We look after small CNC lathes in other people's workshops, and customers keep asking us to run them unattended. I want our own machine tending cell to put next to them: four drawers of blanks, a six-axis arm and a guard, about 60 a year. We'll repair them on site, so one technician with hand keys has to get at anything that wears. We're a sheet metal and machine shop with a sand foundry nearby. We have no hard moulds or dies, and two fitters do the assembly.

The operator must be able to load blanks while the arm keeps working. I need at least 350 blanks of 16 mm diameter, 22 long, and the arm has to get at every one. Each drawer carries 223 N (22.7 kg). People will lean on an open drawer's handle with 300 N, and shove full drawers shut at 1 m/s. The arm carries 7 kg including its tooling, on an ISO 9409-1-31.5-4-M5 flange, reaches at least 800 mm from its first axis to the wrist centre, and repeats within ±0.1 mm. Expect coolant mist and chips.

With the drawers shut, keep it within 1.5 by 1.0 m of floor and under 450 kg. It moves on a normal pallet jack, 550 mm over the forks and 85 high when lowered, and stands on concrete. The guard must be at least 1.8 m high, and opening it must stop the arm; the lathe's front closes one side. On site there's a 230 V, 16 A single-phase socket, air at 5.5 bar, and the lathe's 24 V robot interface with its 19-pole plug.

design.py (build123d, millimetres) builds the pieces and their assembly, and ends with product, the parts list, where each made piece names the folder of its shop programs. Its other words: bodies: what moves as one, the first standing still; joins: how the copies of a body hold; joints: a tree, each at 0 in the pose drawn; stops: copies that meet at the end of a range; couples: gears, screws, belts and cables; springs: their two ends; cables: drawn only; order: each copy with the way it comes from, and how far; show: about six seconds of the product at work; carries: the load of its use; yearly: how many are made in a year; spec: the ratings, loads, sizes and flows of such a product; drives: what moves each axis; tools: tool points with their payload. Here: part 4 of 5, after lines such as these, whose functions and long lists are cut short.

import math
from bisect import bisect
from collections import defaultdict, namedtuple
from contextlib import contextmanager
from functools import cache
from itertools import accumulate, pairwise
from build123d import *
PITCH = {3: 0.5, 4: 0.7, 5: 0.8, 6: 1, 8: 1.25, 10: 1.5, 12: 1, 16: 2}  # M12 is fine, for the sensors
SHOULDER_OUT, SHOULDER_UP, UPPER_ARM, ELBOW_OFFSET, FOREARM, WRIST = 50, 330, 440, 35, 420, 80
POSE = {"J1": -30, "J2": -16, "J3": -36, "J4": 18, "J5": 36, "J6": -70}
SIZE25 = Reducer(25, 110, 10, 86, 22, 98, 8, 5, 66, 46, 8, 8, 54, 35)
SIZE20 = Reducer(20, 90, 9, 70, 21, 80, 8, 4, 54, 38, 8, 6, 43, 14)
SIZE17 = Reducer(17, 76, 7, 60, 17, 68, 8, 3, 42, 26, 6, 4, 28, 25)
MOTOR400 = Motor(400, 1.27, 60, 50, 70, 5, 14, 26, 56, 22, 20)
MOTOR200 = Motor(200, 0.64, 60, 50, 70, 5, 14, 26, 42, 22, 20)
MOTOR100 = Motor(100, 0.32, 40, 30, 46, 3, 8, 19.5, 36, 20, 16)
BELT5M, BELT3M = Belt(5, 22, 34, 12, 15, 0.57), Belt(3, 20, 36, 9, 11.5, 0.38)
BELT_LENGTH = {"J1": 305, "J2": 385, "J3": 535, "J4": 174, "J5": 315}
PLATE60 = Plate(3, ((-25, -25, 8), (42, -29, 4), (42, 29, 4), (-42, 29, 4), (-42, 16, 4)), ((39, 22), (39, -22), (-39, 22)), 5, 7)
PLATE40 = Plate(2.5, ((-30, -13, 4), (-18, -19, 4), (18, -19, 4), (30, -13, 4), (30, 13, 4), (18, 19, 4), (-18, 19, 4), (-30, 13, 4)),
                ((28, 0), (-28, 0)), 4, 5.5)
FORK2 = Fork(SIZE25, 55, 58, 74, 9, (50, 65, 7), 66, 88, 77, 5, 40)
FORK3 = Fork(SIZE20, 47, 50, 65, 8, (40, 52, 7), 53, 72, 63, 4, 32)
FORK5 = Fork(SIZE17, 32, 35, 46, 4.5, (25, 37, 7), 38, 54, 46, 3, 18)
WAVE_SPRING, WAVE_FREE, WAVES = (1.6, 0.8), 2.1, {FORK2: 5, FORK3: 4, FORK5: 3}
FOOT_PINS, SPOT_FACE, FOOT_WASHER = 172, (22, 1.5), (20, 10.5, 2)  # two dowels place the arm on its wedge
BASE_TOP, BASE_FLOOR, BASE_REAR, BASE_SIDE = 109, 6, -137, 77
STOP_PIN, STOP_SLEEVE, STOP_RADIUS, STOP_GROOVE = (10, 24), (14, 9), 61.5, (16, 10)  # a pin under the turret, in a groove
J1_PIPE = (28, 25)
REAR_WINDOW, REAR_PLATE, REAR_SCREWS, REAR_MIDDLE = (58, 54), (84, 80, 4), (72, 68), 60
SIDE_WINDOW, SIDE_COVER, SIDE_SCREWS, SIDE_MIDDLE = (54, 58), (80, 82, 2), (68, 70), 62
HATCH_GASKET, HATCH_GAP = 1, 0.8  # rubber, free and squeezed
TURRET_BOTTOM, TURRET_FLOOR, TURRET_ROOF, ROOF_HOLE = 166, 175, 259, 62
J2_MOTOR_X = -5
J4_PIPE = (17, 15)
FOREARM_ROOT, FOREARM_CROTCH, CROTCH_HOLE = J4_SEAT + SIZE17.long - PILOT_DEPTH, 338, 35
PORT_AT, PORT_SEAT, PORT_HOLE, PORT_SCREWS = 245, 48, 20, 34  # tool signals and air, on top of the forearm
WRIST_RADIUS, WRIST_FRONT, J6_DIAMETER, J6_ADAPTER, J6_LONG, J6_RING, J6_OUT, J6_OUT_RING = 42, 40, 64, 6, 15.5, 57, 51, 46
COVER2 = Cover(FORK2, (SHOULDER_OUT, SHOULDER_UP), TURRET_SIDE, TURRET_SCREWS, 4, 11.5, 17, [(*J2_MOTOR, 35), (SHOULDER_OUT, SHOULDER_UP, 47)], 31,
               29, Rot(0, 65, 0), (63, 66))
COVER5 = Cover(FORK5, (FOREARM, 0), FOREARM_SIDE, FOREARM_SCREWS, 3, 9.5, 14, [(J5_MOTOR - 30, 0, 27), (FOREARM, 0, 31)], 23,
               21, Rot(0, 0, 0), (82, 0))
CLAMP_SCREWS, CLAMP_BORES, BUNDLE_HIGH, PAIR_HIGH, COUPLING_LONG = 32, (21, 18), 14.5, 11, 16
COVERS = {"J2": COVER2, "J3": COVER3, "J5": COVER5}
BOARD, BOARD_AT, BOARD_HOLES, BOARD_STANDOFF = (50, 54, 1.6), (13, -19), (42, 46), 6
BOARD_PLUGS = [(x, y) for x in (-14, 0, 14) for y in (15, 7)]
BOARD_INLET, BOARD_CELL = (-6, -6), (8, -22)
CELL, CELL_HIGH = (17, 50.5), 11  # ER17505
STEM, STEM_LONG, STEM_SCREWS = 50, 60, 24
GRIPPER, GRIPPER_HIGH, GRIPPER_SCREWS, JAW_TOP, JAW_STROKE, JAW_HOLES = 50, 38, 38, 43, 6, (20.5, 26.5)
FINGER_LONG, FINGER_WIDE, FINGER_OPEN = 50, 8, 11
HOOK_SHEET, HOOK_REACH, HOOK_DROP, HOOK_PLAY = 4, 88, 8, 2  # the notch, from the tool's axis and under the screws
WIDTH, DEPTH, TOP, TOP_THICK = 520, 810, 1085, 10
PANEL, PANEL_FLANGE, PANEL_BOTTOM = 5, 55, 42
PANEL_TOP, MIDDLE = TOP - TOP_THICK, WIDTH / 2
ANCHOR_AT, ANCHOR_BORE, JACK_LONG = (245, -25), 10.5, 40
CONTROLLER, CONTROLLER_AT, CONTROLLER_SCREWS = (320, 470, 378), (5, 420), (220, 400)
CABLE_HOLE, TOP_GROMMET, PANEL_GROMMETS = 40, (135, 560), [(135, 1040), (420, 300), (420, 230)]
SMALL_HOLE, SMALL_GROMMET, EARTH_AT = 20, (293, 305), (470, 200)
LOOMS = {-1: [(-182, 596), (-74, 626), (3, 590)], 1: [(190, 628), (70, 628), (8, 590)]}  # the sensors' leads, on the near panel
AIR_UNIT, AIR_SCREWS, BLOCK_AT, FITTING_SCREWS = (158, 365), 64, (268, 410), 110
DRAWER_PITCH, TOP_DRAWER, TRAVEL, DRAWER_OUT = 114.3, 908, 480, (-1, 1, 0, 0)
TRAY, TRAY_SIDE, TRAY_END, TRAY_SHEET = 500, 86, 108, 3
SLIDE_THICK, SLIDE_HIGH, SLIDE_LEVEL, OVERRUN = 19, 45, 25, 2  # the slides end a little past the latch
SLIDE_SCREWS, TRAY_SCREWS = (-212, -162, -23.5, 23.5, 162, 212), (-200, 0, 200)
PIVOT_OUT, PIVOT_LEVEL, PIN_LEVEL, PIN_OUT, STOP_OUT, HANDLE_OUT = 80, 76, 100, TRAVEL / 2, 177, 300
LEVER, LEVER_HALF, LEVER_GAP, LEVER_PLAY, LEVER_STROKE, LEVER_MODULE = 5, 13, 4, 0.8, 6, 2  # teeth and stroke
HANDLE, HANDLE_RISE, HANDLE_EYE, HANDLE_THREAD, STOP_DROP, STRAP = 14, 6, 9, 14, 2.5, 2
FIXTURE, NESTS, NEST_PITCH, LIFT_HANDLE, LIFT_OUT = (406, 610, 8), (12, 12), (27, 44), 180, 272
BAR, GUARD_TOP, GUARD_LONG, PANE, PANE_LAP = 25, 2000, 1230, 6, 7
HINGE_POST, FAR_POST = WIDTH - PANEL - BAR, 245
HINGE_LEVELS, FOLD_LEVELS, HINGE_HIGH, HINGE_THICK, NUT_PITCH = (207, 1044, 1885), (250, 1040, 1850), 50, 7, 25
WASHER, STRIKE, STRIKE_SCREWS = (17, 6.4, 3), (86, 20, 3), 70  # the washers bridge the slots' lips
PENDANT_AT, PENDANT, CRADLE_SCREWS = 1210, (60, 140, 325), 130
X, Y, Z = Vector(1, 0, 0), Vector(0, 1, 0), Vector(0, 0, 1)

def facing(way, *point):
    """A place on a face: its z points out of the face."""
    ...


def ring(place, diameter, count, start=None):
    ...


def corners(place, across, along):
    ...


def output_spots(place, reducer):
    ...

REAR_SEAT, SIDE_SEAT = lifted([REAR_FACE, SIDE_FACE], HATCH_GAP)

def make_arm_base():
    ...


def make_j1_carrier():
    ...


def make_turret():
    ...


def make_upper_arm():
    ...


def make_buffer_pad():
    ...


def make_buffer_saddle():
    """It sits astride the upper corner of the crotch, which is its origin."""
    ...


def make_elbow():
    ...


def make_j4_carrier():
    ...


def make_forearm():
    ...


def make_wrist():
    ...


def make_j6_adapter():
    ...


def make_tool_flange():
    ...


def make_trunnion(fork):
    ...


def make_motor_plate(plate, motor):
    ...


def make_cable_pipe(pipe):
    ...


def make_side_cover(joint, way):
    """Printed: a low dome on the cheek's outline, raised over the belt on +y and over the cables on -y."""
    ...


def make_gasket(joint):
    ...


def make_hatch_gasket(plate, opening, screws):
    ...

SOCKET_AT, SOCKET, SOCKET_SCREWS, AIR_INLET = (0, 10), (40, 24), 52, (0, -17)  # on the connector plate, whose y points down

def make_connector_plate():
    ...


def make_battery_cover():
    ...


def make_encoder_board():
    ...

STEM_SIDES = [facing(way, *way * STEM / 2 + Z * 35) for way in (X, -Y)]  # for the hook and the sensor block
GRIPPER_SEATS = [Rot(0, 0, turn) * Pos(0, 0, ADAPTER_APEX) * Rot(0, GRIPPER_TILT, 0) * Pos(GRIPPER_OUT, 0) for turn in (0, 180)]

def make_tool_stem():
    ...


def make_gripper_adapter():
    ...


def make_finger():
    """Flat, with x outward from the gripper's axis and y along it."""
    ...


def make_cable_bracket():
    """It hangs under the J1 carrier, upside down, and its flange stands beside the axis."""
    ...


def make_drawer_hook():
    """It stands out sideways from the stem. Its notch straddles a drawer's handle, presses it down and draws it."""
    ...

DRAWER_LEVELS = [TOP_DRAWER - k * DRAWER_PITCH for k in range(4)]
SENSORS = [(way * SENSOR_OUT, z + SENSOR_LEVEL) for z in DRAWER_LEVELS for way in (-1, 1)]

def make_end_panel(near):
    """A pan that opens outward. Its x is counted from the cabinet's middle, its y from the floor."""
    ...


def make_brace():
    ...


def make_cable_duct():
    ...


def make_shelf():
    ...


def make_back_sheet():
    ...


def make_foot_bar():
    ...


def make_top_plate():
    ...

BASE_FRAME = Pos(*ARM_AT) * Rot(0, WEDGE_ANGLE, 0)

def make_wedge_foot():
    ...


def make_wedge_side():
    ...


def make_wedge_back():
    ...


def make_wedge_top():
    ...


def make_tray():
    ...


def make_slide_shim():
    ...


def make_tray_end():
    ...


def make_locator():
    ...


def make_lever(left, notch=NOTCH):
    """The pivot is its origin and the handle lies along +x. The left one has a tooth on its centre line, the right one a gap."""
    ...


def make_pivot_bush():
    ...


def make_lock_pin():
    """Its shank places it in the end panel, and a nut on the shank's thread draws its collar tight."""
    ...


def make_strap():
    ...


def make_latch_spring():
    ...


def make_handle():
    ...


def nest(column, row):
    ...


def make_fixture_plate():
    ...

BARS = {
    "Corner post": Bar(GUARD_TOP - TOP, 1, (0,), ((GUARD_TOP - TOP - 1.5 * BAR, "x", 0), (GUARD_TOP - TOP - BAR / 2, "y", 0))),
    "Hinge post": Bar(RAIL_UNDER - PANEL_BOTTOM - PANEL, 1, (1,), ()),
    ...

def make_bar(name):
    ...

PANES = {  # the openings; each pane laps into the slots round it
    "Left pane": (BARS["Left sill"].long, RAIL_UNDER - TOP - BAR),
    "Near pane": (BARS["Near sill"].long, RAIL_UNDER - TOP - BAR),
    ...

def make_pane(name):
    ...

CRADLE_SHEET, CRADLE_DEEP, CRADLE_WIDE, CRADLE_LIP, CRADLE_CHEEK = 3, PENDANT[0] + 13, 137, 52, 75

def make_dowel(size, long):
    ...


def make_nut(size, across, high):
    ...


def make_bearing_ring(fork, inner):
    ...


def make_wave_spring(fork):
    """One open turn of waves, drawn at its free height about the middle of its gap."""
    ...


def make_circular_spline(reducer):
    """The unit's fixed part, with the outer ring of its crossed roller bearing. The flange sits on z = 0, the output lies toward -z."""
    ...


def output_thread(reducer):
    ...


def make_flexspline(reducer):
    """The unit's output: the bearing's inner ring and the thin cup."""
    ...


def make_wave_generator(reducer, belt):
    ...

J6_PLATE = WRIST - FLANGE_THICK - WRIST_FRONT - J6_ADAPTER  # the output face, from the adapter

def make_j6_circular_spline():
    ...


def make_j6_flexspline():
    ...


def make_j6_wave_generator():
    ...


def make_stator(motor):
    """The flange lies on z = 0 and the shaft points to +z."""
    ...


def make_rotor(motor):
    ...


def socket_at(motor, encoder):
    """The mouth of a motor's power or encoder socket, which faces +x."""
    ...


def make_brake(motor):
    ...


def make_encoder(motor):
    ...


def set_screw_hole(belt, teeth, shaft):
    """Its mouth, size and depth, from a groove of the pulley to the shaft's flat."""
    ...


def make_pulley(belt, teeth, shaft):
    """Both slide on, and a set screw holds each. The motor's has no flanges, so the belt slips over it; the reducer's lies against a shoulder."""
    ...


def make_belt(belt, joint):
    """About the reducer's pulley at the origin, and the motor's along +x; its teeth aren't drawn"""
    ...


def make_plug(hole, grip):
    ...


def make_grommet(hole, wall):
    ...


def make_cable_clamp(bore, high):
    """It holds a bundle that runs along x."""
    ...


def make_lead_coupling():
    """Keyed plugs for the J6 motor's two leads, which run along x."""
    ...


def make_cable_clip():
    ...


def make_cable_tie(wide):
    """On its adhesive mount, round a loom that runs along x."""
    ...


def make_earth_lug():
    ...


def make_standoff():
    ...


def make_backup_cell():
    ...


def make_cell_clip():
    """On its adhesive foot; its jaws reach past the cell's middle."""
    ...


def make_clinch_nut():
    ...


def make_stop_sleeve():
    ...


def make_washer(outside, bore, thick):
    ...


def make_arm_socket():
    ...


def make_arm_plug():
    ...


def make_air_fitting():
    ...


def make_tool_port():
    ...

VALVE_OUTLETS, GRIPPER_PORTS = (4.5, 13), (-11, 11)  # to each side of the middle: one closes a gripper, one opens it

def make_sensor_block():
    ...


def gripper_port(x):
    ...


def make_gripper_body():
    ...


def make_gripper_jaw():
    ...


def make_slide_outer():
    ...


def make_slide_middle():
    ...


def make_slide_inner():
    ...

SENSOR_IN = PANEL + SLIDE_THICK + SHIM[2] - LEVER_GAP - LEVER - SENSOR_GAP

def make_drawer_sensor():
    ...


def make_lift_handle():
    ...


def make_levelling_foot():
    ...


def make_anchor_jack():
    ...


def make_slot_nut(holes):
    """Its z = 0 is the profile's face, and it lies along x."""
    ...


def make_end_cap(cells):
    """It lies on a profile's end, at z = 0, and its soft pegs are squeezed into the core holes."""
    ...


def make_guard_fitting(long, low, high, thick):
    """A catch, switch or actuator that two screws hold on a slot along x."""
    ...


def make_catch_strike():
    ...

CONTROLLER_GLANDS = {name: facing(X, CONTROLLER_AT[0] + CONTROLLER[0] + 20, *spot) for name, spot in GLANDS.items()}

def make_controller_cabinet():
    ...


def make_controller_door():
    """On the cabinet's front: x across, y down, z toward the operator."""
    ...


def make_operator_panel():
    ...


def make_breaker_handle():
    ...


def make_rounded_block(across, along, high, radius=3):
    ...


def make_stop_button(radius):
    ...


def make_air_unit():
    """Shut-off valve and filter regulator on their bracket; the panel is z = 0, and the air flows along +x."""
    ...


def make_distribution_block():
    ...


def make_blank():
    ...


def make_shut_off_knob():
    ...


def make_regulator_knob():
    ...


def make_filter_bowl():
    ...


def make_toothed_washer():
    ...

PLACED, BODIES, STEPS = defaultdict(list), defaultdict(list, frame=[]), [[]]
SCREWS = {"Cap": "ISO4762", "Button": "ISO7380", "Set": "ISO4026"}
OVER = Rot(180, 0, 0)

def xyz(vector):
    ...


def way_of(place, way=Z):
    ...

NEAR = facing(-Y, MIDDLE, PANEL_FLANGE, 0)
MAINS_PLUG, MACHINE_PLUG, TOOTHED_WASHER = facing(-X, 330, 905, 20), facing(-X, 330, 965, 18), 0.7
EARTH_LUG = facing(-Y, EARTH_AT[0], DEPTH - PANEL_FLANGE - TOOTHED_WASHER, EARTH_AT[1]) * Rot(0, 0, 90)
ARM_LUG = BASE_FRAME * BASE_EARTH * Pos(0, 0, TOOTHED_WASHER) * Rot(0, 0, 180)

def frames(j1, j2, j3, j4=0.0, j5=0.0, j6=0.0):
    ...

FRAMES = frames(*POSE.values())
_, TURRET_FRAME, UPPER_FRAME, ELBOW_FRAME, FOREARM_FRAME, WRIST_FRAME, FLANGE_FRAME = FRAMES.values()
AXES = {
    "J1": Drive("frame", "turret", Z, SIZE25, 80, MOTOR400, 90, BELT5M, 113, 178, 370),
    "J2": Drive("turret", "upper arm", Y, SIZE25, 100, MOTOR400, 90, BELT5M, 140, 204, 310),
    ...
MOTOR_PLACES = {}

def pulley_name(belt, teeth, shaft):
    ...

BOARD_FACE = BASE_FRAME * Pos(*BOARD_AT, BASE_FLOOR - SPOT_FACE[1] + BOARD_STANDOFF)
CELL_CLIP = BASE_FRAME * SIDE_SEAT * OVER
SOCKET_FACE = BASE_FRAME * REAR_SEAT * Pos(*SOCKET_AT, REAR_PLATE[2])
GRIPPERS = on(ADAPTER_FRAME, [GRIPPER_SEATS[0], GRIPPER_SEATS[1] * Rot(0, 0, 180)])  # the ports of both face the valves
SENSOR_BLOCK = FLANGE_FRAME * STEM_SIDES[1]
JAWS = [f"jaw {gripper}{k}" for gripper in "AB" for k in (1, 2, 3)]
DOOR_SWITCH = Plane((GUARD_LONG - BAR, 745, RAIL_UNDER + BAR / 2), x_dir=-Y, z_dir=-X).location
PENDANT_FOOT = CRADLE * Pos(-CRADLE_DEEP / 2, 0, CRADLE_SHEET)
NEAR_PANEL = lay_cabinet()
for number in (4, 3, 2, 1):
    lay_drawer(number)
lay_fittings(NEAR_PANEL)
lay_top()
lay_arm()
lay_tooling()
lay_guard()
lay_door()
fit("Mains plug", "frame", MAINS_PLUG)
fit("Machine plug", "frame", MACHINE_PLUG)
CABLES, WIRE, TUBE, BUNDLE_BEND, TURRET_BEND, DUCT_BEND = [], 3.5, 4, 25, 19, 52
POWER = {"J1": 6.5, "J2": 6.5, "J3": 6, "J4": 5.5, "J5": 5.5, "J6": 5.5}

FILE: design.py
# Where each line lies in the bundle as it enters the turret (a motor's power, then its encoder), and the middle of those that go on
LANES = {"J2": [(3.2, 6.3), (-6.7, 5.3)], "J3": [(6.8, -0.8), (-1.1, -8.3)], "J4": [(-7.5, 0.7), (2.3, -6.9)], "J5": [(-2.2, -2.3), (-7.5, -4)],
         "J6": [(-2.4, 3.4), (-4.6, -6.3)], "air": (1.8, 0.7), "tool": (2.4, -3.2)}
MIDDLES = {"frame": (0, 0), "turret": (0, 0), "upper arm": (-1.8, -1.2), "elbow": (-2.7, -1.1), "forearm": (-2.7, -1.1)}
COIL, COIL_PITCH, COIL_TURNS, COIL_AT = 18, 20, 4, (290, 92, 45)  # the dress's slack for J5 and J6
BLACK, SIGNAL, AIR, EARTH = "black rubber", "yellow rubber", "blue plastic", "green-yellow plastic"


def bends(body, frame, radius, *points):
    """Straight runs with rounded corners; radius may be a list, whose last holds for the rest."""
    radii = radius if isinstance(radius, list) else [radius]
    points = [(frame * Pos(point)).position for point in points]
    ways = [(b - a).normalized() for a, b in zip(points, points[1:])]
    run = [(body, points[0], ways[0])]
    for k, (corner, come, go) in enumerate(zip(points[1:], ways, ways[1:])):
        back = radii[min(k, len(radii) - 1)] * math.tan(math.radians(come.get_angle(go)) / 2)
        run += [(body, corner - come * back, come), (body, corner + go * back, go)]
    return run + [(body, points[-1], ways[-1])]


def beside(run, offset):
    """A lane that keeps its distance from a run."""
    lane, before = [], run[0][2]
    for body, point, way in run:
        if (axis := before.cross(way)).length > 1e-6:
            offset = offset.rotate(Axis((0, 0, 0), axis), before.get_angle(way))
        lane.append((body, point + offset, way))
        before = way
    return lane


def local(frame, station, ahead=0.0):
    return (frame.inverse() * Pos(station[1] + station[2] * ahead)).position


def into(body, socket):
    return [(body, socket.position, way_of(socket, -Z))]


def cable(d, finish, run):
    run = [here for here, before in zip(run, [None, *run]) if not before or (here[1] - before[1]).length > 0.5]
    CABLES.append({"d": d, "finish": finish, "through": [[body, xyz(point), xyz(way)] for body, point, way in run]})


@cache
def trunk_to(link):
    """The bundle's middle, from under the J1 pipe to where a link's own cables leave it."""
    out2, out3 = -FORK2.seat - BUNDLE_HIGH, -FORK3.seat - BUNDLE_HIGH
    low = SHOULDER_UP - (SHOULDER_OUT - J2_MOTOR_X) * math.tan(math.radians(COVER2.clamp[1]))
    legs = {
        "frame": [(0, 0, 84), (0, 0, 86)],
        "turret": [(0, 0, 167), (0, 0, 187), (-2, -29, 187), (J2_MOTOR_X, -53, low), (J2_MOTOR_X, out2, low), (SHOULDER_OUT, out2, SHOULDER_UP),
                   (SHOULDER_OUT, -60, SHOULDER_UP)],
        "upper arm": [(0, -24, 0), (0, 5, 0), (120, 5, 0), (195, -29, 0), (238, -29, 0), (238, out3, 0), (UPPER_ARM, out3, 0), (UPPER_ARM, -52, 0)],
        "elbow": [(0, -30, 0), (0, -8, 0), (14, 0, ELBOW_OFFSET), (60, 0, ELBOW_OFFSET)],
        "forearm": [(160, 0, 0), (190, 0, 0)],
    }
    run = []
    for body, points in legs.items():
        leg = bends(body, FRAMES[body], [TURRET_BEND] * (body == "turret") + [BUNDLE_BEND], *points)
        if body == link:
            return run + leg[: {"upper arm": 4, "elbow": 4, "forearm": 2}.get(body, 1)]
        run += leg


def round_the_motor(way, z, inside=0):
    """From the base's socket past the J1 motor; the thin lines lie inside the others, beside its brake."""
    first, last = 15 - 7.5 * inside, 37 - 6.5 * inside
    return [(BASE_REAR, way * first, z), (-128.5, way * first, z), (-128.5 + last - first, way * last, z), (-32, way * last, z)]


def from_board(x, y, z):
    plug = (BASE_FRAME.inverse() * BOARD_FACE * Pos(x, y, BOARD[2])).position
    return [plug, Vector(plug.X, plug.Y, z)]


def through_arm(d, head, link, lane):
    run = [station for body, middle in MIDDLES.items()
           for station in beside(trunk_to(link), way_of(TURRET_FRAME, Vector(lane) - Vector(middle))) if station[0] == body]
    foot, last = local(BASE_FRAME, run[0]), Vector(head[-1])
    rise = 36 * (last.X == Vector(head[-2]).X)  # a line that comes from below steps across on a slant
    return bends("frame", BASE_FRAME, 3 * d + 0.3, *head, (foot.X, foot.Y, min(last.Z + rise, 70)), foot) + run[1:]


def coiled(frame, centre):
    """A coil that hangs from centre, and starts and ends along +y."""
    turns = [centre * Rot(0, 0, 90 * k) * Pos(COIL, 0, -COIL_PITCH * k / 4) for k in range(4 * COIL_TURNS + 1)]
    return [("forearm", (frame * spot).position, way_of(frame * spot, Vector(0, math.tau * COIL, -COIL_PITCH).normalized())) for spot in turns]


def lay_arm_cables():
    for k, (name, axis) in enumerate(AXES.items()):
        body, frame = axis.parent, FRAMES[axis.parent]
        power = round_the_motor(-1 if k % 2 else 1, 43 + 7 * (k // 2))
        for encoder, (d, head) in enumerate(((POWER[name], power), (WIRE, from_board(*BOARD_PLUGS[k], 32)))):
            socket = MOTOR_PLACES[name] * socket_at(axis.motor, encoder)
            mouth = (frame.inverse() * socket).position
            if name == "J1":
                last = Vector(head[-1])
                run = bends(body, frame, 3 * d + 0.3, *head, (last.X - 20 * encoder, mouth.Y, mouth.Z), mouth)
            else:
                run = through_arm(d, head, "forearm" if name == "J6" else body, LANES[name][encoder])
            if name == "J4":
                start = local(frame, run[-1])
                run += bends(body, frame, 3 * d + 0.3, start, local(frame, run[-1], 20), (mouth.X, mouth.Y, mouth.Z + 20), mouth)[1:]
            finish = BLACK if encoder else "orange rubber"
            if name == "J6":  # past the coupling, the motor's own loose cores take J5's twist; they are drawn as one lead
                z, out, at = mouth.Z, -FORK5.seat - PAIR_HIGH, FOREARM - COVER5.clamp[0]
                cable(d, finish, run + bends("forearm", FOREARM_FRAME, 17, (250, -26, z), (284, -26, z), (314, out, z), (at - COUPLING_LONG / 2, out, z)))
                run = bends("forearm", FOREARM_FRAME, 17, (at + COUPLING_LONG / 2, out, z), (FOREARM, out, z), (FOREARM, -39, z))
            cable(d, finish, run + into(body, socket))
    inlet = from_board(*BOARD_INLET, 42)
    cable(4.5, BLACK, bends("frame", BASE_FRAME, 14, *round_the_motor(-1, 42, 1)[:-1], (-20, -30.5, 42), *inlet[::-1]))
    cell, socket = (BASE_FRAME.inverse() * CELL_CLIP * Pos(0, 20, CELL_HIGH + CELL[0] / 2)).position, from_board(*BOARD_CELL, 30)
    cable(2, "red plastic", bends("frame", BASE_FRAME, 8, cell, cell + Y * 15, (45, -40, 30), (45, -40, 85), (23, -42, 85), socket[0]))
    air = [(BASE_REAR - HATCH_GAP - REAR_PLATE[2] + 10, 0, 77), (-117.5, 0, 77), (-117.5, -28, 77), (-106, -39.5, 77), (-36, -39.5, 77)]
    for d, finish, head, lane, y in ((TUBE, AIR, air, "air", 5), (WIRE, BLACK, round_the_motor(1, 42, 1), "tool", -5)):
        run = through_arm(d, head, "forearm", LANES[lane])
        cable(d, finish, run + bends("forearm", FOREARM_FRAME, 20, (215, y, 0), (PORT_AT, y, 0), (PORT_AT, y, PORT_SEAT)))
        coil = coiled(FOREARM_FRAME, Pos(COIL_AT) * Pos(0, 0, 0.7 * y))
        start = local(FOREARM_FRAME, coil[0])
        dress = bends("forearm", FOREARM_FRAME, 20, (PORT_AT, y, PORT_SEAT + 18), (PORT_AT, y, 95 + y), (start.X, 25 + y, 95 + y),
                      local(FOREARM_FRAME, coil[0], -25), start)
        dress += coil + bends("forearm", FOREARM_FRAME, 20, local(FOREARM_FRAME, coil[-1]), local(FOREARM_FRAME, coil[-1], 26 + y),
                              (315, 100 + y, -95 - y), (335, 30 + y, -110))
        port = SENSOR_BLOCK * Pos(1.6 * y, -13, 22)
        cable(d + 1.5, "grey rubber", dress + [("flange", (port * Pos(0, 0, 20)).position, way_of(port, -Z))] + into("flange", port))
    for gripper, way in zip(GRIPPERS, (1, -1)):
        for outlet, inlet in zip(VALVE_OUTLETS, GRIPPER_PORTS):
            port, feed = SENSOR_BLOCK * Pos(way * outlet, 13, 22), gripper * gripper_port(way * inlet)
            cable(TUBE, SIGNAL, bends("flange", Pos(), 13, port.position, (port * Pos(0, 0, 15)).position,
                                      (feed * Pos(0, 0, 30)).position, feed.position))


def to_controller(d, finish, run, gland):
    (_, end, way), mouth = run[-1], CONTROLLER_GLANDS[gland].position
    cable(d, finish, run + bends("frame", Pos(), 3 * d + 1, end, end + way * 15, (end.X, mouth.Y, mouth.Z), mouth))


def lay_cell_cables():
    (x, y), (up, low, lowest), behind = TOP_GROMMET, PANEL_GROMMETS, DEPTH - 8
    duct = bends("frame", Pos(), DUCT_BEND, (x, y, TOP + 20), (x, y, up[1]), (up[0], behind, up[1]), (low[0], behind, low[1]), (low[0], 730, low[1]))
    down = lambda radius, lane, *points: bends("frame", Pos(), radius, *points, lane[0][1] + Z * 90, lane[0][1]) + lane
    for gland, d, way, lane in (("power", 14, 1, (5, -2.5)), ("signals", 10, -1, (-7.5, -3))):
        plug = SOCKET_FACE * Pos(9.5 * way, 0, 80)
        to_controller(d, BLACK, down(3 * d + 4, beside(duct, Vector(lane)), plug.position, (plug * Pos(0, 0, 75)).position), gland)
    lug = ARM_LUG * Pos(20, 0, 2.5)
    to_controller(4, EARTH, down(20, beside(duct, Vector(5.5, 7.5)), lug.position, (lug * Pos(30, 0)).position), "arm earth")
    fitting, outlet = BASE_FRAME * REAR_SEAT * Pos(*AIR_INLET,
                                                   REAR_PLATE[2] + 20), (NEAR * Pos(AIR_UNIT[0] - MIDDLE + 80, AIR_UNIT[1], PANEL + 28)).position
    run, (hx, hz) = down(30, beside(duct, Vector(-6, 6)), fitting.position, (fitting * Pos(0, 0, 150)).position), SMALL_GROMMET
    across = [run[-1][1], run[-1][1] - Y * 25, (460, 660, hz), (460, 140, hz), (hx - 3, 100, hz), (hx - 3, outlet.Y, hz), outlet + X * 14 - Z * 35,
              outlet + X * 14, outlet]
    cable(TUBE, AIR, run + bends("frame", Pos(), 12.5, *across))
    bottom = Vector(BLOCK_AT[0], 40, BLOCK_AT[1] - FITTING_SCREWS / 2 - 8)
    to_controller(5, SIGNAL, bends("frame", Pos(), 15.5, bottom, bottom - Z * 8, (hx + 2.5, 30, hz), (hx + 2.5, 85, hz),
                                   (400, 120, hz), (400, 200, hz)), "sensors")
    switch, face, rail, post = (DOOR_SWITCH * Pos(0, 20, 12)).position, DEPTH - BAR - 3.5, GUARD_TOP - BAR / 2, FAR_POST + BAR / 2
    climb = [switch, switch + Z * 25, (1150, face, rail), (post + 45, face, rail), (post, face, rail - 50), (post, face, TOP + 90)]
    to_controller(5, SIGNAL, down(16, beside(duct, Vector(-0.5, 7)), *climb), "door")
    inward = lambda dx, dz, *ys: [(lowest[0] + dx, y, lowest[1] + dz) for y in ys]
    gland = (PENDANT_FOOT * Pos(0, 6 - PENDANT[1] / 2, CRADLE_CHEEK + 20)).position
    loop = [gland, gland - Y * 40, (-25, 695, PENDANT_AT + 350), (-12, 640, PENDANT_AT + 300), (-12, 665, PENDANT_AT - 20),
            (-12, 840, PENDANT_AT - 50), (200, 830, 800), *inward(0, 7, 815, 730)]
    to_controller(7, BLACK, bends("frame", Pos(), 24, *loop), "pendant")
    for gland, d, plug, dx in (("mains", 8, MAINS_PLUG, -6), ("machine", 9, MACHINE_PLUG, 6)):
        cord = [plug.position, plug.position + X * (90 + dx), *inward(dx, -4, plug.position.Y - 50, 730)]
        to_controller(d, BLACK, bends("frame", Pos(), 3 * d + 2, *cord), gland)
    lug = (EARTH_LUG * Pos(20, 0, 2.5)).position
    to_controller(4, EARTH, bends("frame", Pos(), 13, lug, lug + Z * 30, (450, 700, 250), (450, 640, 250)), "earth")
    for k, (sx, sz) in enumerate(SENSORS):
        way, row = (1 if sx > 0 else -1), k // 2
        dx, dz = 5.2 * (row % 2), 5.2 * (row // 2)
        loom = [(u + way * dx, v - dx) for u, v in LOOMS[way]]
        port = (BLOCK_AT[0] - MIDDLE + 9 * way, BLOCK_AT[1] + 36 - 24 * row)
        falls = [(loom[0][0], sz - 36, 36 + dz), (loom[0][0], sz - 58, 10 + dz)] if row < 3 else [(sx, sz - 50, 32)]
        drop = [(sx, sz, PANEL + 28), (sx, sz, PANEL + 52), *falls]
        run = [*drop, *((u, v, 10 + dz) for u, v in loom[row == 3 and way > 0 :]), (loom[-1][0], 500, 10 + dz),
               (port[0] + 3 * way * row, 475, PANEL + 48 + dz), (*port, PANEL + 48 + dz), (*port, PANEL + 32)]
        cable(5, SIGNAL, bends("frame", NEAR, 15.3, *run))


lay_arm_cables()
lay_cell_cables()


# ---------------------------------------------------------------- what each piece is
BLUE, YELLOW, GREY, DARK = "#2f55b8 paint", "#e3d420 paint", "#c9cfd4 paint", "#3c4048 paint"
STEEL, PLATE, STRONG = "mild steel S235", "aluminium 6061-T6", "aluminium 7075-T6"
CASTING = "aluminium A356"  # the foundry heat-treats it to T6, which the steps leave out


def made(material, finish, *names):
    return {name: {"folder": name.lower().replace(" ", "_"), "material": material, "finish": finish} for name in names}


def threads(spots, size, depth, male=False):
    return [{"male": male, "d": size, "pitch": PITCH[size], "from": xyz(spot.position), "to": xyz((spot * Pos(0, 0, -depth)).position)}
            for spot in spots]


def bought(what, parts):
    """The parts of one unit, as name: (finish, grams, threads)."""
    return {name: {"bought": what, **dict(zip(("finish", "grams", "threads"), facts))} for name, facts in parts.items()}


def simple(material, finish, whats):
    return {name: {"bought": what, "finish": finish, "material": material} for name, what in whats.items()}


def standard_screw(name):
    head, _, size = name.split(",")[0].split()
    return {"bought": f"{SCREWS[head]} {size}", "finish": "zinc steel" if head == "Button" and size.startswith("M6") else "blackened steel"}


def reducer_parts(size, ratio, grams, tapped):
    parts = {"Circular spline": ("blackened steel", 0.58 * grams), "Flexspline": ("steel", 0.27 * grams, tapped),
             "Wave generator": ("steel", 0.15 * grams)}
    return bought(f"strain wave reducer size {size}, {ratio}:1, with crossed roller bearing and seals",
                  {f"{part} {size} i{ratio}": facts for part, facts in parts.items()})


def motor_parts(motor, grams):
    tapped = threads(ring(Pos(), motor.ring, 4), motor.screw, 9)
    parts = {"Stator": ("black paint", 0.5 * grams, tapped), "Rotor": ("steel", 0.2 * grams), "Brake": ("black paint", 0.25 * grams),
             "Encoder": ("#c0281e plastic", 0.05 * grams)}
    brake = 1.3 if motor.square == 60 else motor.torque
    return bought(f"AC servo motor 200 V {motor.watts} W {motor.torque} N m, 8500 rpm at most, with 24 V brake {brake} N m and absolute encoder",
                  {f"{part} {motor.watts} W": facts for part, facts in parts.items()})


def pulleys(belt, motor, *reducers):
    sizes = [(belt.large, reducer.shaft, "flanged") for reducer in reducers] + [(belt.small, motor.shaft, "plain")]
    return {pulley_name(belt, teeth, shaft): {"bought": f"HTD timing pulley {belt.pitch}M{teeth} bore {shaft}, {kind}", "finish": "aluminium",
                                              "material": PLATE, "threads": threads(*set_screw_hole(belt, teeth, shaft))}
            for teeth, shaft, kind in sizes}


def output_threads(reducer):
    return threads(output_spots(facing(-Z, 0, 0, -reducer.long), reducer), reducer.out_screw, output_thread(reducer))


PIECES = {
    **made(STEEL, BLUE, "Near panel", "Far panel", "Brace", "Shelf", "Back sheet", "Cable duct", "Foot bar", "Tray", "Tray end", "Locator"),
    **made(STEEL, GREY, "Top plate"),
    **made(STEEL, "#6b7078 paint", "Wedge foot", "Wedge side", "Wedge back", "Wedge top"),
    **made(STEEL, "blackened steel", "Left lever", "Right lever", "Strap", "Pendant cradle"),
    **made(STEEL, "zinc steel", "Motor plate 60", "Motor plate 40", "Connector plate", "Cable bracket", "Drawer hook"),
    **made("galvanised steel DX51D", "zinc steel", "Slide shim"),
    **made(STEEL, DARK, "Battery cover"),
    **made("phosphor bronze", "bronze", "Pivot bush"),
    **made("spring steel", "steel", "Latch spring"),
    **made("acetal (POM)", "black plastic", "Fixture plate"),
    **made(CASTING, DARK, "Arm base"),
    **made(CASTING, YELLOW, "Turret", "Upper arm", "Elbow", "Forearm", "Wrist"),
    **made(PLATE, DARK, "J1 carrier"),
    **made(PLATE, YELLOW, "J4 carrier"),
    **made(PLATE, "aluminium", "J2 trunnion", "J3 trunnion", "J5 trunnion", "J1 cable pipe", "J4 cable pipe", "Gripper adapter", "Gusset"),
    **made(STRONG, "aluminium", "Handle", "Finger"),
    **made(PLATE, "black anodised aluminium", "J6 adapter", "Tool stem"),
    **made("steel C45", "blackened steel", "Tool flange", "Lock pin"),
    **made("PA12", YELLOW, *[f"{name} {word} cover" for name in COVERS for word in ("belt", "cable")]),
    **made("foam", "black rubber", *[f"{name} gasket" for name in COVERS]),  # closed-cell NBR
    **made("rubber NBR", "black rubber", "Connector gasket", "Battery gasket", "Buffer pad", "Buffer saddle"),
    **made("FR4", "green", "Encoder board"),
    **made("aluminium 6063-T6", "aluminium", *BARS),
    **made("PC", "clear", *PANES),
    **{name: standard_screw(name) for name in PLACED if name.split()[0] in SCREWS},
    "Lock nut": {"bought": "ISO4032 M16"},
    "Pin nut, thread lock": {"bought": "ISO4032 M10"},
    "Bulkhead nut": {"bought": "ISO4035 M10"},
    "Clinch nut": {"bought": "CLINCH M6"},
    "Foot washer": {"bought": "ISO7089 M10"},
    "Stop pin": {"bought": "ISO2338 10x24"},
    "Dowel 8": {"bought": "ISO2338 8x20"},
    "Dowel 5": {"bought": "ISO2338 5x10"},
    "Dowel 4": {"bought": "ISO2338 4x12"},
    **bought("hexagon standoff M3 x 6, male and female",
             {"Standoff": ("zinc steel", 1, threads([Pos(0, 0, BOARD_STANDOFF)], 3, 5) + threads([Pos()], 3, 4, True))}),
    **bought("lithium cell ER17505, 3.6 V 3400 mAh, not rechargeable, with lead and keyed plug", {"Backup cell": ("black plastic", 26)}),
    **simple("PA6", "white plastic", {"Cell clip": "self-adhesive clip for a 17 mm cell"}),
    **bought("thick washer DIN 7349 for M6", {"Thick washer": ("zinc steel", 4.6)}),
    **reducer_parts(25, 80, 1200, output_threads(SIZE25)),
    **reducer_parts(25, 100, 1200, output_threads(SIZE25)),
    **reducer_parts(20, 80, 800, output_threads(SIZE20)),
    **reducer_parts(17, 50, 550, output_threads(SIZE17)),
    **reducer_parts(14, 50, 400, threads(ring(Pos(0, 0, J6_PLATE), J6_OUT_RING, 6), 3, 5.8)),
    **motor_parts(MOTOR400, 1500),
    **motor_parts(MOTOR200, 1100),
    **motor_parts(MOTOR100, 450),
    **pulleys(BELT5M, MOTOR400, SIZE25, SIZE20),
    **pulleys(BELT3M, MOTOR100, SIZE17),
    **{f"{name} belt": {"bought": f"HTD timing belt {long}-{AXES[name].belt.pitch}M-{AXES[name].belt.width}", "finish": "black rubber",
                        "material": "rubber CR"} for name, long in BELT_LENGTH.items()},
    **bought("sealed ball bearing 6810-2RS, 50 x 65 x 7", {"J2 bearing outer ring": ("steel", 32), "J2 bearing inner ring": ("steel", 20)}),
    **bought("sealed ball bearing 6808-2RS, 40 x 52 x 7", {"J3 bearing outer ring": ("steel", 20), "J3 bearing inner ring": ("steel", 13)}),
    **bought("BEARING 6805", {"J5 bearing outer ring": (), "J5 bearing inner ring": ()}),
    **{f"{name} wave spring": {"bought": f"wave spring washer for a {cover.fork.bearing[0]} shaft, {WAVES[cover.fork]} waves", "finish": "steel",
                               "material": "spring steel", "flexible": True} for name, cover in COVERS.items()},
    **simple("rubber NBR", "black rubber", {"Turret plug": "sealing plug 62", "Forearm plug": "sealing plug 35",
                                            "Stop sleeve": "rubber bush 10 x 14 x 9"}),
    **simple("rubber NBR", "black rubber", {"Grommet": "cable grommet 40 x 5", "Top grommet": "cable grommet 40 x 10",
                                            "Small grommet": "cable grommet 20 x 5"}),
    **simple("PA6", "black plastic", {"Cable clamp": "cable clamp 21", "Small cable clamp": "cable clamp 18"}),
    **bought("keyed in-line connector 300 V 3 A, 6 power and 6 signal poles, with cable grips", {"Lead coupling": ("black plastic", 12)}),
    **simple("PA6", "white plastic", {"Cable clip": "cable clip for a 6.5 slot"}),
    **simple("TPE", "black rubber", {"End cap": "push-in end cap for 25 x 25 profile", "Wide end cap": "push-in end cap for 25 x 50 profile"}),
    **simple("PA6", "black plastic", {"Cable tie": "cable tie 4.8 x 100 with adhesive mount",
                                      "Long cable tie": "cable tie 4.8 x 160 with adhesive mount"}),
    **bought("toothed lock washer DIN 6797 for M6", {"Toothed washer": ("zinc steel", 0.4)}),
    **bought("earth ring terminal M6 for 4 mm2", {"Earth lug": ("tin", 3)}),
    **bought("robot connector, leading earth, 26 power and 24 signal poles, keyed, with lever",
             {"Arm socket": ("grey paint", 120), "Arm plug": ("grey paint", 220)}),
    **bought("air bulkhead fitting M10 for 4 mm tube", {"Air fitting": ("nickel", 20, threads([Pos()], 10, 10, True))}),
    **bought("tool port with keyed M12 socket and air coupling", {"Tool port": ("black plastic", 35)}),
    **bought("valve and sensor block 24 V 2 W, two 5/2 valves", {"Sensor block": ("black plastic", 70)}),
    **bought("three-jaw gripper actuator with pneumatic cylinder, size 50, 6 mm a jaw, 300 N",
             {"Gripper body": ("aluminium", 210), "Gripper jaw": ("steel", 14, threads([Pos(r, 0, JAW_TOP) for r in JAW_HOLES], 3, 4.8))}),
    **bought("two-way ball bearing slide 500, 480 travel, 60 kg a pair", {
        "Slide outer member": ("zinc steel", 700, threads([Pos(x, 0, 5.5) for x in SLIDE_SCREWS], 5, 5.5)),
        "Slide middle member": ("zinc steel", 650),
        "Slide inner member": ("zinc steel", 550, threads([Pos(x, 0, SLIDE_THICK) for x in TRAY_SCREWS], 5, 8.5))}),
    **bought("inductive sensor M12x1, 24 V, 4 mm range, with socket and lock nut",
             {"Drawer sensor": ("nickel", 25, threads([Pos()], 12, SENSOR_IN, True))}),
    **bought("sensor distribution block 24 V, 8 x M12", {"Distribution block": ("yellow plastic", 180)}),
    **bought("bow handle 180, M4", {"Lift handle": ("aluminium", 55, threads(ring(OVER, LIFT_HANDLE, 2, 0), 4, 10))}),
    **bought("levelling foot M16, 72 across", {"Levelling foot": ("blackened steel", 420, threads([Pos(0, 0, 72)], 16, 56, True))}),
    **bought("hollow jack screw M16 x 40, for an M10 anchor", {"Anchor jack": ("zinc steel", 55, threads([Pos(0, 0, JACK_LONG)], 16, JACK_LONG - 8, True))}),
    **bought("robot controller 230 V 1200 W with six servo amplifiers, brake outputs, machine I/O, 24 V and 5 V supplies, safety relays, "
             "breaker and fans", {
        "Controller cabinet": ("#2b2d31 paint", 34000, threads(corners(OVER, *CONTROLLER_SCREWS), 8, 14)),
        "Controller door": ("#e6e6dc paint", 5400), "Operator panel": ("black plastic", 300),
        "Controller stop button": ("#c0281e plastic", 60), "Breaker handle": ("black plastic", 180), "Door latch": ("black plastic", 60)}),
    **bought("teach pendant 24 V with enabling switch and stop button",
             {"Teach pendant": ("#22242a plastic", 950), "Pendant screen": ("#dfe6ee plastic", 30), "Pendant stop button": ("#c0281e plastic", 20)}),
    **bought("air service unit G1/4 with shut-off valve and filter regulator", {
        "Air unit": ("#dfe3e6 paint", 520), "Shut-off knob": ("#c0281e plastic", 30),
        "Regulator knob": ("black plastic", 40), "Filter bowl": ("#dfe3e6 paint", 90)}),
    **bought("slot nut M6 for 25 profile", {"Slot nut": ("zinc steel", 5, threads([Pos(0, 0, -0.7)], 6, 5.7))}),
    **bought("double slot nut M6 for 25 profile", {"Double slot nut": ("zinc steel", 14, threads(ring(Pos(0, 0, -0.7), NUT_PITCH, 2, 0), 6, 5.7))}),
    **bought("profile hinge 50 x 58", {"Fixed hinge leaf": ("black plastic", 25), "Moving hinge leaf": ("black plastic", 18)}),
    **bought("magnetic door catch 50 N", {"Door catch": ("black plastic", 40)}),
    **bought("steel strike for the door magnet", {"Catch strike": ("zinc steel", 38)}),
    **bought("coded safety switch 24 V, two channels", {"Door switch": ("yellow plastic", 90)}),
    **bought("coded actuator for the safety switch", {"Switch actuator": ("yellow plastic", 50)}),
    **bought("swivel castor 60 with M6 stem", {
        "Caster stem": ("zinc steel", 25, threads([Pos(0, 0, 14)], 6, 14, True)),
        "Caster fork": ("zinc steel", 125), "Caster wheel": ("grey rubber", 70)}),
    **bought("mains plug 230 V 16 A, 2P+E", {"Mains plug": ("black plastic", 130)}),
    **bought("round plug 24 V, 19 poles, for the lathe's robot interface", {"Machine plug": ("nickel", 140)}),
    "Blank": {"bought": "copper blank 16 x 22", "finish": "copper", "material": "copper", "prop": True},
}


# ---------------------------------------------------------------- the cell at work
def stance(*angles):
    """The axes' angles, counted from the pose as drawn."""
    return {name: round(angle - POSE[name], 2) for name, angle in zip(AXES, angles)}

def reach(flange):
    """The stance that brings the tool flange to a place, elbow up."""
    turn = lambda up, along: math.degrees(math.atan2(up, along))
    corner = lambda a, b, opposite: math.degrees(math.acos((a**2 + b**2 - opposite**2) / (2 * a * b)))
    wrist = (BASE_FRAME.inverse() * flange * Pos(0, 0, -WRIST)).position
    out, up = math.hypot(wrist.X, wrist.Y) - SHOULDER_OUT, wrist.Z - SHOULDER_UP
    span, fore = math.hypot(out, up), math.hypot(FOREARM, ELBOW_OFFSET)
    angles = [turn(wrist.Y, wrist.X), turn(out, up) - corner(UPPER_ARM, span, fore), corner(UPPER_ARM, fore, span) - 90 - turn(ELBOW_OFFSET, FOREARM)]
    tool = way_of(frames(*angles)["elbow"].inverse() * flange)
    roll = (turn(tool.Y, -tool.Z) + 90) % 180 - 90
    tool = way_of(frames(*angles, roll)["forearm"].inverse() * flange)
    angles += [roll, turn(-tool.Z, tool.X)]
    across = way_of(frames(*angles)["flange"].inverse() * flange, X)
    angles.append((turn(across.Y, across.X) - POSE["J6"] + 180) % 360 - 180 + POSE["J6"])
    return stance(*angles)


def drawer_at(number, out):
    moved = (out - DRAWER_OUT[number - 1] * TRAVEL) / 2
    return {f"drawer {number}{stage}": moved for stage in ("", " near stage", " far stage")}


def latch(number, pressed):
    return {f"drawer {number} left latch": LEVER_STROKE * pressed}


def hook_at(number, out, lift):
    """The hook's notch over the middle of a handle. The tool is plumb at the cabinet and leans as the drawer comes, so the wrist stays bent."""
    back = min(max(lift, 0), HOOK_CLEAR)  # the hook comes off along the tool's axis
    handle = Vector(MIDDLE + out + HANDLE_OUT, DEPTH / 2, DRAWER_LEVELS[number - 1] + PIVOT_LEVEL + HANDLE_RISE + lift - back)
    notch = (STEM_SIDES[0] * Pos(HOOK_REACH, HOOK_DROP)).position + Z * back
    return reach(Pos(handle) * Rot(0, 180 - HOOK_LEAN * out / TRAVEL, 0) * Rot(0, 0, -90) * Pos(-notch))


def draw(number, start, end):
    """The arm hooks a handle, presses it down, takes the drawer along a straight line, and lets it latch."""
    pressed = -(HANDLE_OUT - PIVOT_OUT) * math.sin(math.radians(LEVER_STROKE))
    stations = [start + (end - start) * k / 8 for k in range(1, 9)]
    return [(hook_at(number, start, HOOK_CLEAR), 0.4), (hook_at(number, start, 0), 0.1),
            ({**hook_at(number, start, pressed), **latch(number, True)}, 0.1),
            *(({**hook_at(number, out, pressed), **drawer_at(number, out)}, 0.09, True) for out in stations),
            ({**hook_at(number, end, 0), **latch(number, False)}, 0.1), (hook_at(number, end, HOOK_CLEAR), 0.1)]


def over_nest(number, column, row, lift):
    """The first gripper hangs plumb over a nest of a drawer that is drawn out.
    The tool is turned away from the tray's nearer side, and beside the cabinet it rises on a slant: so it has room at every nest."""
    yaw, away = NEST_YAW if row < NESTS[1] / 2 else -NEST_YAW, max(0, lift - NEST_CLEAR - column * NEST_PITCH[0])
    blank = (Pos(MIDDLE + TRAVEL + away, DEPTH / 2, DRAWER_LEVELS[number - 1] + TRAY_SHEET + 13 + lift) * nest(column, row)).position
    tips = Pos(0, 0, STEM_LONG) * GRIPPER_SEATS[0] * Pos(0, 0, JAW_TOP + FINGER_LONG)
    return reach(Pos(blank) * Rot(180, 0, yaw) * tips.inverse())


# The hook keeps its play round the handle, and the blank stays in its nest
HOOK_LEAN, HOOK_CLEAR, NEST_YAW, NEST_CLEAR, PICKED, GRIP = 25, 25, 35, 30, (0, 3), 2.9
AT_MACHINE, AT_CHUCK = stance(43, 38, -31, 106, 74, 0), stance(56, 54, 21, 21, 99, 0)
SHOW = [
    (latch(1, True), 0.1),  # the operator pushes the full drawer home
    (drawer_at(1, 0), 0.5),
    (latch(1, False), 0.1),
    (hook_at(2, TRAVEL, 150), 0.3),
    *draw(2, TRAVEL, 0),  # the arm shuts the empty one, and draws the full one
    (hook_at(2, 40, HOOK_CLEAR), 0.1),
    (hook_at(1, 40, HOOK_CLEAR), 0.15),
    *draw(1, 0, TRAVEL),
    (hook_at(1, TRAVEL, 190), 0.15),
    (over_nest(1, *PICKED, 150), 0.3),  # it takes a blank to the chuck, and turns its second gripper to it
    (over_nest(1, *PICKED, NEST_CLEAR), 0.15),
    (over_nest(1, *PICKED, 0), 0.1),
    (dict.fromkeys(JAWS[:3], GRIP), 0.1),
    (over_nest(1, *PICKED, NEST_CLEAR), 0.1),
    (over_nest(1, *PICKED, 150), 0.15),
    (AT_MACHINE, 0.6),
    (AT_CHUCK, 0.4),
    ({**dict.fromkeys(JAWS[:3], 0), **dict.fromkeys(JAWS[3:], GRIP)}, 0.1),
    ({"J6": AT_CHUCK["J6"] + 180}, 0.3),
]


if __name__ == "__main__":
    assembly = Compound(children=[
        *[at * make_end_panel(True) for at in PLACED["Near panel"]],  # Near panel
        *[at * make_brace() for at in PLACED["Brace"]],  # Brace
        *[at * make_shelf() for at in PLACED["Shelf"]],  # Shelf
        *[at * make_end_panel(False) for at in PLACED["Far panel"]],  # Far panel
        *[at * make_cable_duct() for at in PLACED["Cable duct"]],  # Cable duct
        *[at * make_foot_bar() for at in PLACED["Foot bar"]],  # Foot bar
        *[at * make_levelling_foot() for at in PLACED["Levelling foot"]],  # Levelling foot
        *[at * make_nut(16, 24, 14.8) for at in PLACED["Lock nut"]],  # Lock nut
        *[at * make_anchor_jack() for at in PLACED["Anchor jack"]],  # Anchor jack
        *[at * make_controller_cabinet() for at in PLACED["Controller cabinet"]],  # Controller cabinet
        *[at * make_controller_door() for at in PLACED["Controller door"]],  # Controller door
        *[at * make_operator_panel() for at in PLACED["Operator panel"]],  # Operator panel
        *[at * make_stop_button(20) for at in PLACED["Controller stop button"]],  # Controller stop button
        *[at * make_breaker_handle() for at in PLACED["Breaker handle"]],  # Breaker handle
        *[at * make_rounded_block(44, 56, 10, 8) for at in PLACED["Door latch"]],  # Door latch
        *[at * make_grommet(CABLE_HOLE, PANEL) for at in PLACED["Grommet"]],  # Grommet
        *[at * make_grommet(SMALL_HOLE, PANEL) for at in PLACED["Small grommet"]],  # Small grommet
        *[at * make_toothed_washer() for at in PLACED["Toothed washer"]],  # Toothed washer
        *[at * make_earth_lug() for at in PLACED["Earth lug"]],  # Earth lug
        *[at * make_back_sheet() for at in PLACED["Back sheet"]],  # Back sheet
        *[at * make_tray() for at in PLACED["Tray"]],  # Tray
        *[at * make_tray_end() for at in PLACED["Tray end"]],  # Tray end
        *[at * make_clinch_nut() for at in PLACED["Clinch nut"]],  # Clinch nut
        *[at * make_locator() for at in PLACED["Locator"]],  # Locator
        *[at * make_slide_shim() for at in PLACED["Slide shim"]],  # Slide shim
        *[at * make_slide_outer() for at in PLACED["Slide outer member"]],  # Slide outer member
        *[at * make_slide_middle() for at in PLACED["Slide middle member"]],  # Slide middle member
        *[at * make_slide_inner() for at in PLACED["Slide inner member"]],  # Slide inner member
        *[at * make_pivot_bush() for at in PLACED["Pivot bush"]],  # Pivot bush
        *[at * make_lever(True) for at in PLACED["Left lever"]],  # Left lever
        *[at * make_lever(False) for at in PLACED["Right lever"]],  # Right lever
        *[at * make_latch_spring() for at in PLACED["Latch spring"]],  # Latch spring
        *[at * make_strap() for at in PLACED["Strap"]],  # Strap
        *[at * make_handle() for at in PLACED["Handle"]],  # Handle
        *[at * make_fixture_plate() for at in PLACED["Fixture plate"]],  # Fixture plate
        *[at * make_lift_handle() for at in PLACED["Lift handle"]],  # Lift handle
        *[at * make_lock_pin() for at in PLACED["Lock pin"]],  # Lock pin
        *[at * make_nut(10, 16, 8.4) for at in PLACED["Pin nut, thread lock"]],  # Pin nut, thread lock
        *[at * make_blank() for at in PLACED["Blank"]],  # Blank
        *[at * make_drawer_sensor() for at in PLACED["Drawer sensor"]],  # Drawer sensor
        *[at * make_air_unit() for at in PLACED["Air unit"]],  # Air unit
        *[at * make_shut_off_knob() for at in PLACED["Shut-off knob"]],  # Shut-off knob
        *[at * make_regulator_knob() for at in PLACED["Regulator knob"]],  # Regulator knob
        *[at * make_filter_bowl() for at in PLACED["Filter bowl"]],  # Filter bowl
        *[at * make_distribution_block() for at in PLACED["Distribution block"]],  # Distribution block
        *[at * make_cable_tie(15) for at in PLACED["Cable tie"]],  # Cable tie
        *[at * make_cable_tie(23) for at in PLACED["Long cable tie"]],  # Long cable tie
        *[at * make_top_plate() for at in PLACED["Top plate"]],  # Top plate
        *[at * make_wedge_foot() for at in PLACED["Wedge foot"]],  # Wedge foot
        *[at * make_wedge_side() for at in PLACED["Wedge side"]],  # Wedge side
        *[at * make_wedge_back() for at in PLACED["Wedge back"]],  # Wedge back
        *[at * make_wedge_top() for at in PLACED["Wedge top"]],  # Wedge top
        *[at * make_dowel(8, 20) for at in PLACED["Dowel 8"]],  # Dowel 8
        *[at * make_grommet(CABLE_HOLE, TOP_THICK) for at in PLACED["Top grommet"]],  # Top grommet
        *[at * make_arm_base() for at in PLACED["Arm base"]],  # Arm base
        *[at * make_washer(*FOOT_WASHER) for at in PLACED["Foot washer"]],  # Foot washer
        *[at * make_dowel(5, 10) for at in PLACED["Dowel 5"]],  # Dowel 5
        *[at * make_j1_carrier() for at in PLACED["J1 carrier"]],  # J1 carrier
        *[at * make_circular_spline(SIZE25) for at in PLACED["Circular spline 25 i80"]],  # Circular spline 25 i80
        *[at * make_flexspline(SIZE25) for at in PLACED["Flexspline 25 i80"]],  # Flexspline 25 i80
        *[at * make_wave_generator(SIZE25, BELT5M) for at in PLACED["Wave generator 25 i80"]],  # Wave generator 25 i80
        *[at * make_pulley(BELT5M, 34, 35) for at in PLACED["Pulley 5M34 bore 35"]],  # Pulley 5M34 bore 35
        *[at * make_stator(MOTOR400) for at in PLACED["Stator 400 W"]],  # Stator 400 W
        *[at * make_rotor(MOTOR400) for at in PLACED["Rotor 400 W"]],  # Rotor 400 W
        *[at * make_brake(MOTOR400) for at in PLACED["Brake 400 W"]],  # Brake 400 W
        *[at * make_encoder(MOTOR400) for at in PLACED["Encoder 400 W"]],  # Encoder 400 W
        *[at * make_motor_plate(PLATE60, MOTOR400) for at in PLACED["Motor plate 60"]],  # Motor plate 60
        *[at * make_pulley(BELT5M, 22, 14) for at in PLACED["Pulley 5M22 bore 14"]],  # Pulley 5M22 bore 14
        *[at * make_belt(BELT5M, "J1") for at in PLACED["J1 belt"]],  # J1 belt
        *[at * make_cable_bracket() for at in PLACED["Cable bracket"]],  # Cable bracket
        *[at * make_cable_clamp(CLAMP_BORES[0], BUNDLE_HIGH) for at in PLACED["Cable clamp"]],  # Cable clamp
        *[at * make_hatch_gasket(REAR_PLATE, REAR_WINDOW, REAR_SCREWS) for at in PLACED["Connector gasket"]],  # Connector gasket
        *[at * make_hatch_gasket(SIDE_COVER, SIDE_WINDOW, SIDE_SCREWS) for at in PLACED["Battery gasket"]],  # Battery gasket
        *[at * make_connector_plate() for at in PLACED["Connector plate"]],  # Connector plate
        *[at * make_air_fitting() for at in PLACED["Air fitting"]],  # Air fitting
        *[at * make_nut(10, 16, 5) for at in PLACED["Bulkhead nut"]],  # Bulkhead nut
        *[at * make_arm_socket() for at in PLACED["Arm socket"]],  # Arm socket
        *[at * make_arm_plug() for at in PLACED["Arm plug"]],  # Arm plug
        *[at * make_battery_cover() for at in PLACED["Battery cover"]],  # Battery cover
        *[at * make_cell_clip() for at in PLACED["Cell clip"]],  # Cell clip
        *[at * make_backup_cell() for at in PLACED["Backup cell"]],  # Backup cell
        *[at * make_standoff() for at in PLACED["Standoff"]],  # Standoff
        *[at * make_encoder_board() for at in PLACED["Encoder board"]],  # Encoder board
        *[at * make_turret() for at in PLACED["Turret"]],  # Turret
        *[at * make_dowel(*STOP_PIN) for at in PLACED["Stop pin"]],  # Stop pin
        *[at * make_stop_sleeve() for at in PLACED["Stop sleeve"]],  # Stop sleeve
        *[at * make_cable_pipe(J1_PIPE) for at in PLACED["J1 cable pipe"]],  # J1 cable pipe
        *[at * make_plug(ROOF_HOLE, 4) for at in PLACED["Turret plug"]],  # Turret plug
        *[at * make_buffer_pad() for at in PLACED["Buffer pad"]],  # Buffer pad
        *[at * make_buffer_saddle() for at in PLACED["Buffer saddle"]],  # Buffer saddle
        *[at * make_upper_arm() for at in PLACED["Upper arm"]],  # Upper arm
        *[at * make_circular_spline(SIZE25) for at in PLACED["Circular spline 25 i100"]],  # Circular spline 25 i100
        *[at * make_flexspline(SIZE25) for at in PLACED["Flexspline 25 i100"]],  # Flexspline 25 i100
        *[at * make_wave_generator(SIZE25, BELT5M) for at in PLACED["Wave generator 25 i100"]],  # Wave generator 25 i100
        *[at * make_belt(BELT5M, "J2") for at in PLACED["J2 belt"]],  # J2 belt
        *[at * make_bearing_ring(FORK2, False) for at in PLACED["J2 bearing outer ring"]],  # J2 bearing outer ring
        *[at * make_bearing_ring(FORK2, True) for at in PLACED["J2 bearing inner ring"]],  # J2 bearing inner ring
        *[at * make_wave_spring(FORK2) for at in PLACED["J2 wave spring"]],  # J2 wave spring
        *[at * make_trunnion(FORK2) for at in PLACED["J2 trunnion"]],  # J2 trunnion
        *[at * make_elbow() for at in PLACED["Elbow"]],  # Elbow
        *[at * make_circular_spline(SIZE20) for at in PLACED["Circular spline 20 i80"]],  # Circular spline 20 i80
        *[at * make_flexspline(SIZE20) for at in PLACED["Flexspline 20 i80"]],  # Flexspline 20 i80
        *[at * make_wave_generator(SIZE20, BELT5M) for at in PLACED["Wave generator 20 i80"]],  # Wave generator 20 i80
        *[at * make_pulley(BELT5M, 34, 14) for at in PLACED["Pulley 5M34 bore 14"]],  # Pulley 5M34 bore 14
        *[at * make_stator(MOTOR200) for at in PLACED["Stator 200 W"]],  # Stator 200 W
        *[at * make_rotor(MOTOR200) for at in PLACED["Rotor 200 W"]],  # Rotor 200 W
        *[at * make_brake(MOTOR200) for at in PLACED["Brake 200 W"]],  # Brake 200 W
        *[at * make_encoder(MOTOR200) for at in PLACED["Encoder 200 W"]],  # Encoder 200 W
        *[at * make_belt(BELT5M, "J3") for at in PLACED["J3 belt"]],  # J3 belt
        *[at * make_bearing_ring(FORK3, False) for at in PLACED["J3 bearing outer ring"]],  # J3 bearing outer ring
        *[at * make_bearing_ring(FORK3, True) for at in PLACED["J3 bearing inner ring"]],  # J3 bearing inner ring
        *[at * make_wave_spring(FORK3) for at in PLACED["J3 wave spring"]],  # J3 wave spring
        *[at * make_trunnion(FORK3) for at in PLACED["J3 trunnion"]],  # J3 trunnion
        *[at * make_dowel(4, 12) for at in PLACED["Dowel 4"]],  # Dowel 4
        *[at * make_j4_carrier() for at in PLACED["J4 carrier"]],  # J4 carrier
        *[at * make_circular_spline(SIZE17) for at in PLACED["Circular spline 17 i50"]],  # Circular spline 17 i50
        *[at * make_flexspline(SIZE17) for at in PLACED["Flexspline 17 i50"]],  # Flexspline 17 i50
        *[at * make_wave_generator(SIZE17, BELT3M) for at in PLACED["Wave generator 17 i50"]],  # Wave generator 17 i50
        *[at * make_pulley(BELT3M, 36, 25) for at in PLACED["Pulley 3M36 bore 25"]],  # Pulley 3M36 bore 25
        *[at * make_stator(MOTOR100) for at in PLACED["Stator 100 W"]],  # Stator 100 W
        *[at * make_rotor(MOTOR100) for at in PLACED["Rotor 100 W"]],  # Rotor 100 W
        *[at * make_brake(MOTOR100) for at in PLACED["Brake 100 W"]],  # Brake 100 W
        *[at * make_encoder(MOTOR100) for at in PLACED["Encoder 100 W"]],  # Encoder 100 W
        *[at * make_motor_plate(PLATE40, MOTOR100) for at in PLACED["Motor plate 40"]],  # Motor plate 40
        *[at * make_pulley(BELT3M, 20, 8) for at in PLACED["Pulley 3M20 bore 8"]],  # Pulley 3M20 bore 8
        *[at * make_belt(BELT3M, "J4") for at in PLACED["J4 belt"]],  # J4 belt
        *[at * make_forearm() for at in PLACED["Forearm"]],  # Forearm
        *[at * make_cable_pipe(J4_PIPE) for at in PLACED["J4 cable pipe"]],  # J4 cable pipe
        *[at * make_plug(CROTCH_HOLE, 6) for at in PLACED["Forearm plug"]],  # Forearm plug
        *[at * make_tool_port() for at in PLACED["Tool port"]],  # Tool port
        *[at * make_wrist() for at in PLACED["Wrist"]],  # Wrist
        *[at * make_belt(BELT3M, "J5") for at in PLACED["J5 belt"]],  # J5 belt
        *[at * make_bearing_ring(FORK5, False) for at in PLACED["J5 bearing outer ring"]],  # J5 bearing outer ring
        *[at * make_bearing_ring(FORK5, True) for at in PLACED["J5 bearing inner ring"]],  # J5 bearing inner ring
        *[at * make_wave_spring(FORK5) for at in PLACED["J5 wave spring"]],  # J5 wave spring
        *[at * make_trunnion(FORK5) for at in PLACED["J5 trunnion"]],  # J5 trunnion
        *[at * make_j6_adapter() for at in PLACED["J6 adapter"]],  # J6 adapter
        *[at * make_j6_circular_spline() for at in PLACED["Circular spline 14 i50"]],  # Circular spline 14 i50
        *[at * make_j6_flexspline() for at in PLACED["Flexspline 14 i50"]],  # Flexspline 14 i50
        *[at * make_j6_wave_generator() for at in PLACED["Wave generator 14 i50"]],  # Wave generator 14 i50
        *[at * make_tool_flange() for at in PLACED["Tool flange"]],  # Tool flange
        *[at * make_gasket("J2") for at in PLACED["J2 gasket"]],  # J2 gasket
        *[at * make_side_cover("J2", 1) for at in PLACED["J2 belt cover"]],  # J2 belt cover
        *[at * make_side_cover("J2", -1) for at in PLACED["J2 cable cover"]],  # J2 cable cover
        *[at * make_gasket("J3") for at in PLACED["J3 gasket"]],  # J3 gasket
        *[at * make_side_cover("J3", 1) for at in PLACED["J3 belt cover"]],  # J3 belt cover
        *[at * make_side_cover("J3", -1) for at in PLACED["J3 cable cover"]],  # J3 cable cover
        *[at * make_cable_clamp(CLAMP_BORES[1], BUNDLE_HIGH) for at in PLACED["Small cable clamp"]],  # Small cable clamp
        *[at * make_lead_coupling() for at in PLACED["Lead coupling"]],  # Lead coupling
        *[at * make_gasket("J5") for at in PLACED["J5 gasket"]],  # J5 gasket
        *[at * make_side_cover("J5", 1) for at in PLACED["J5 belt cover"]],  # J5 belt cover
        *[at * make_side_cover("J5", -1) for at in PLACED["J5 cable cover"]],  # J5 cable cover
        *[at * make_tool_stem() for at in PLACED["Tool stem"]],  # Tool stem
        *[at * make_gripper_adapter() for at in PLACED["Gripper adapter"]],  # Gripper adapter
        *[at * make_gripper_body() for at in PLACED["Gripper body"]],  # Gripper body
        *[at * make_gripper_jaw() for at in PLACED["Gripper jaw"]],  # Gripper jaw
        *[at * make_finger() for at in PLACED["Finger"]],  # Finger
        *[at * make_drawer_hook() for at in PLACED["Drawer hook"]],  # Drawer hook
        *[at * make_sensor_block() for at in PLACED["Sensor block"]],  # Sensor block
        *[at * make_bar("Hinge post") for at in PLACED["Hinge post"]],  # Hinge post
        *[at * make_slot_nut(2) for at in PLACED["Double slot nut"]],  # Double slot nut
        *[at * make_slot_nut(1) for at in PLACED["Slot nut"]],  # Slot nut
        *[at * make_bar("Corner post") for at in PLACED["Corner post"]],  # Corner post
        *[at * make_bar("Far post") for at in PLACED["Far post"]],  # Far post
        *[at * make_bar("Near sill") for at in PLACED["Near sill"]],  # Near sill
        *[at * make_bar("Far sill") for at in PLACED["Far sill"]],  # Far sill
        *[at * make_bar("Left sill") for at in PLACED["Left sill"]],  # Left sill
        *[at * make_pane("Near pane") for at in PLACED["Near pane"]],  # Near pane
        *[at * make_pane("Far pane") for at in PLACED["Far pane"]],  # Far pane
        *[at * make_pane("Left pane") for at in PLACED["Left pane"]],  # Left pane
        *[at * make_bar("Cross top rail") for at in PLACED["Cross top rail"]],  # Cross top rail
        *[at * make_bar("Near top rail") for at in PLACED["Near top rail"]],  # Near top rail
        *[at * make_washer(*WASHER) for at in PLACED["Thick washer"]],  # Thick washer
        *[at * make_bar("Far top rail") for at in PLACED["Far top rail"]],  # Far top rail
        *[at * make_end_cap(2) for at in PLACED["Wide end cap"]],  # Wide end cap
        *[at * make_catch_strike() for at in PLACED["Catch strike"]],  # Catch strike
        *[at * make_cable_clip() for at in PLACED["Cable clip"]],  # Cable clip
        *[at * make_guard_fitting(70, -14, 20, 25) for at in PLACED["Door switch"]],  # Door switch
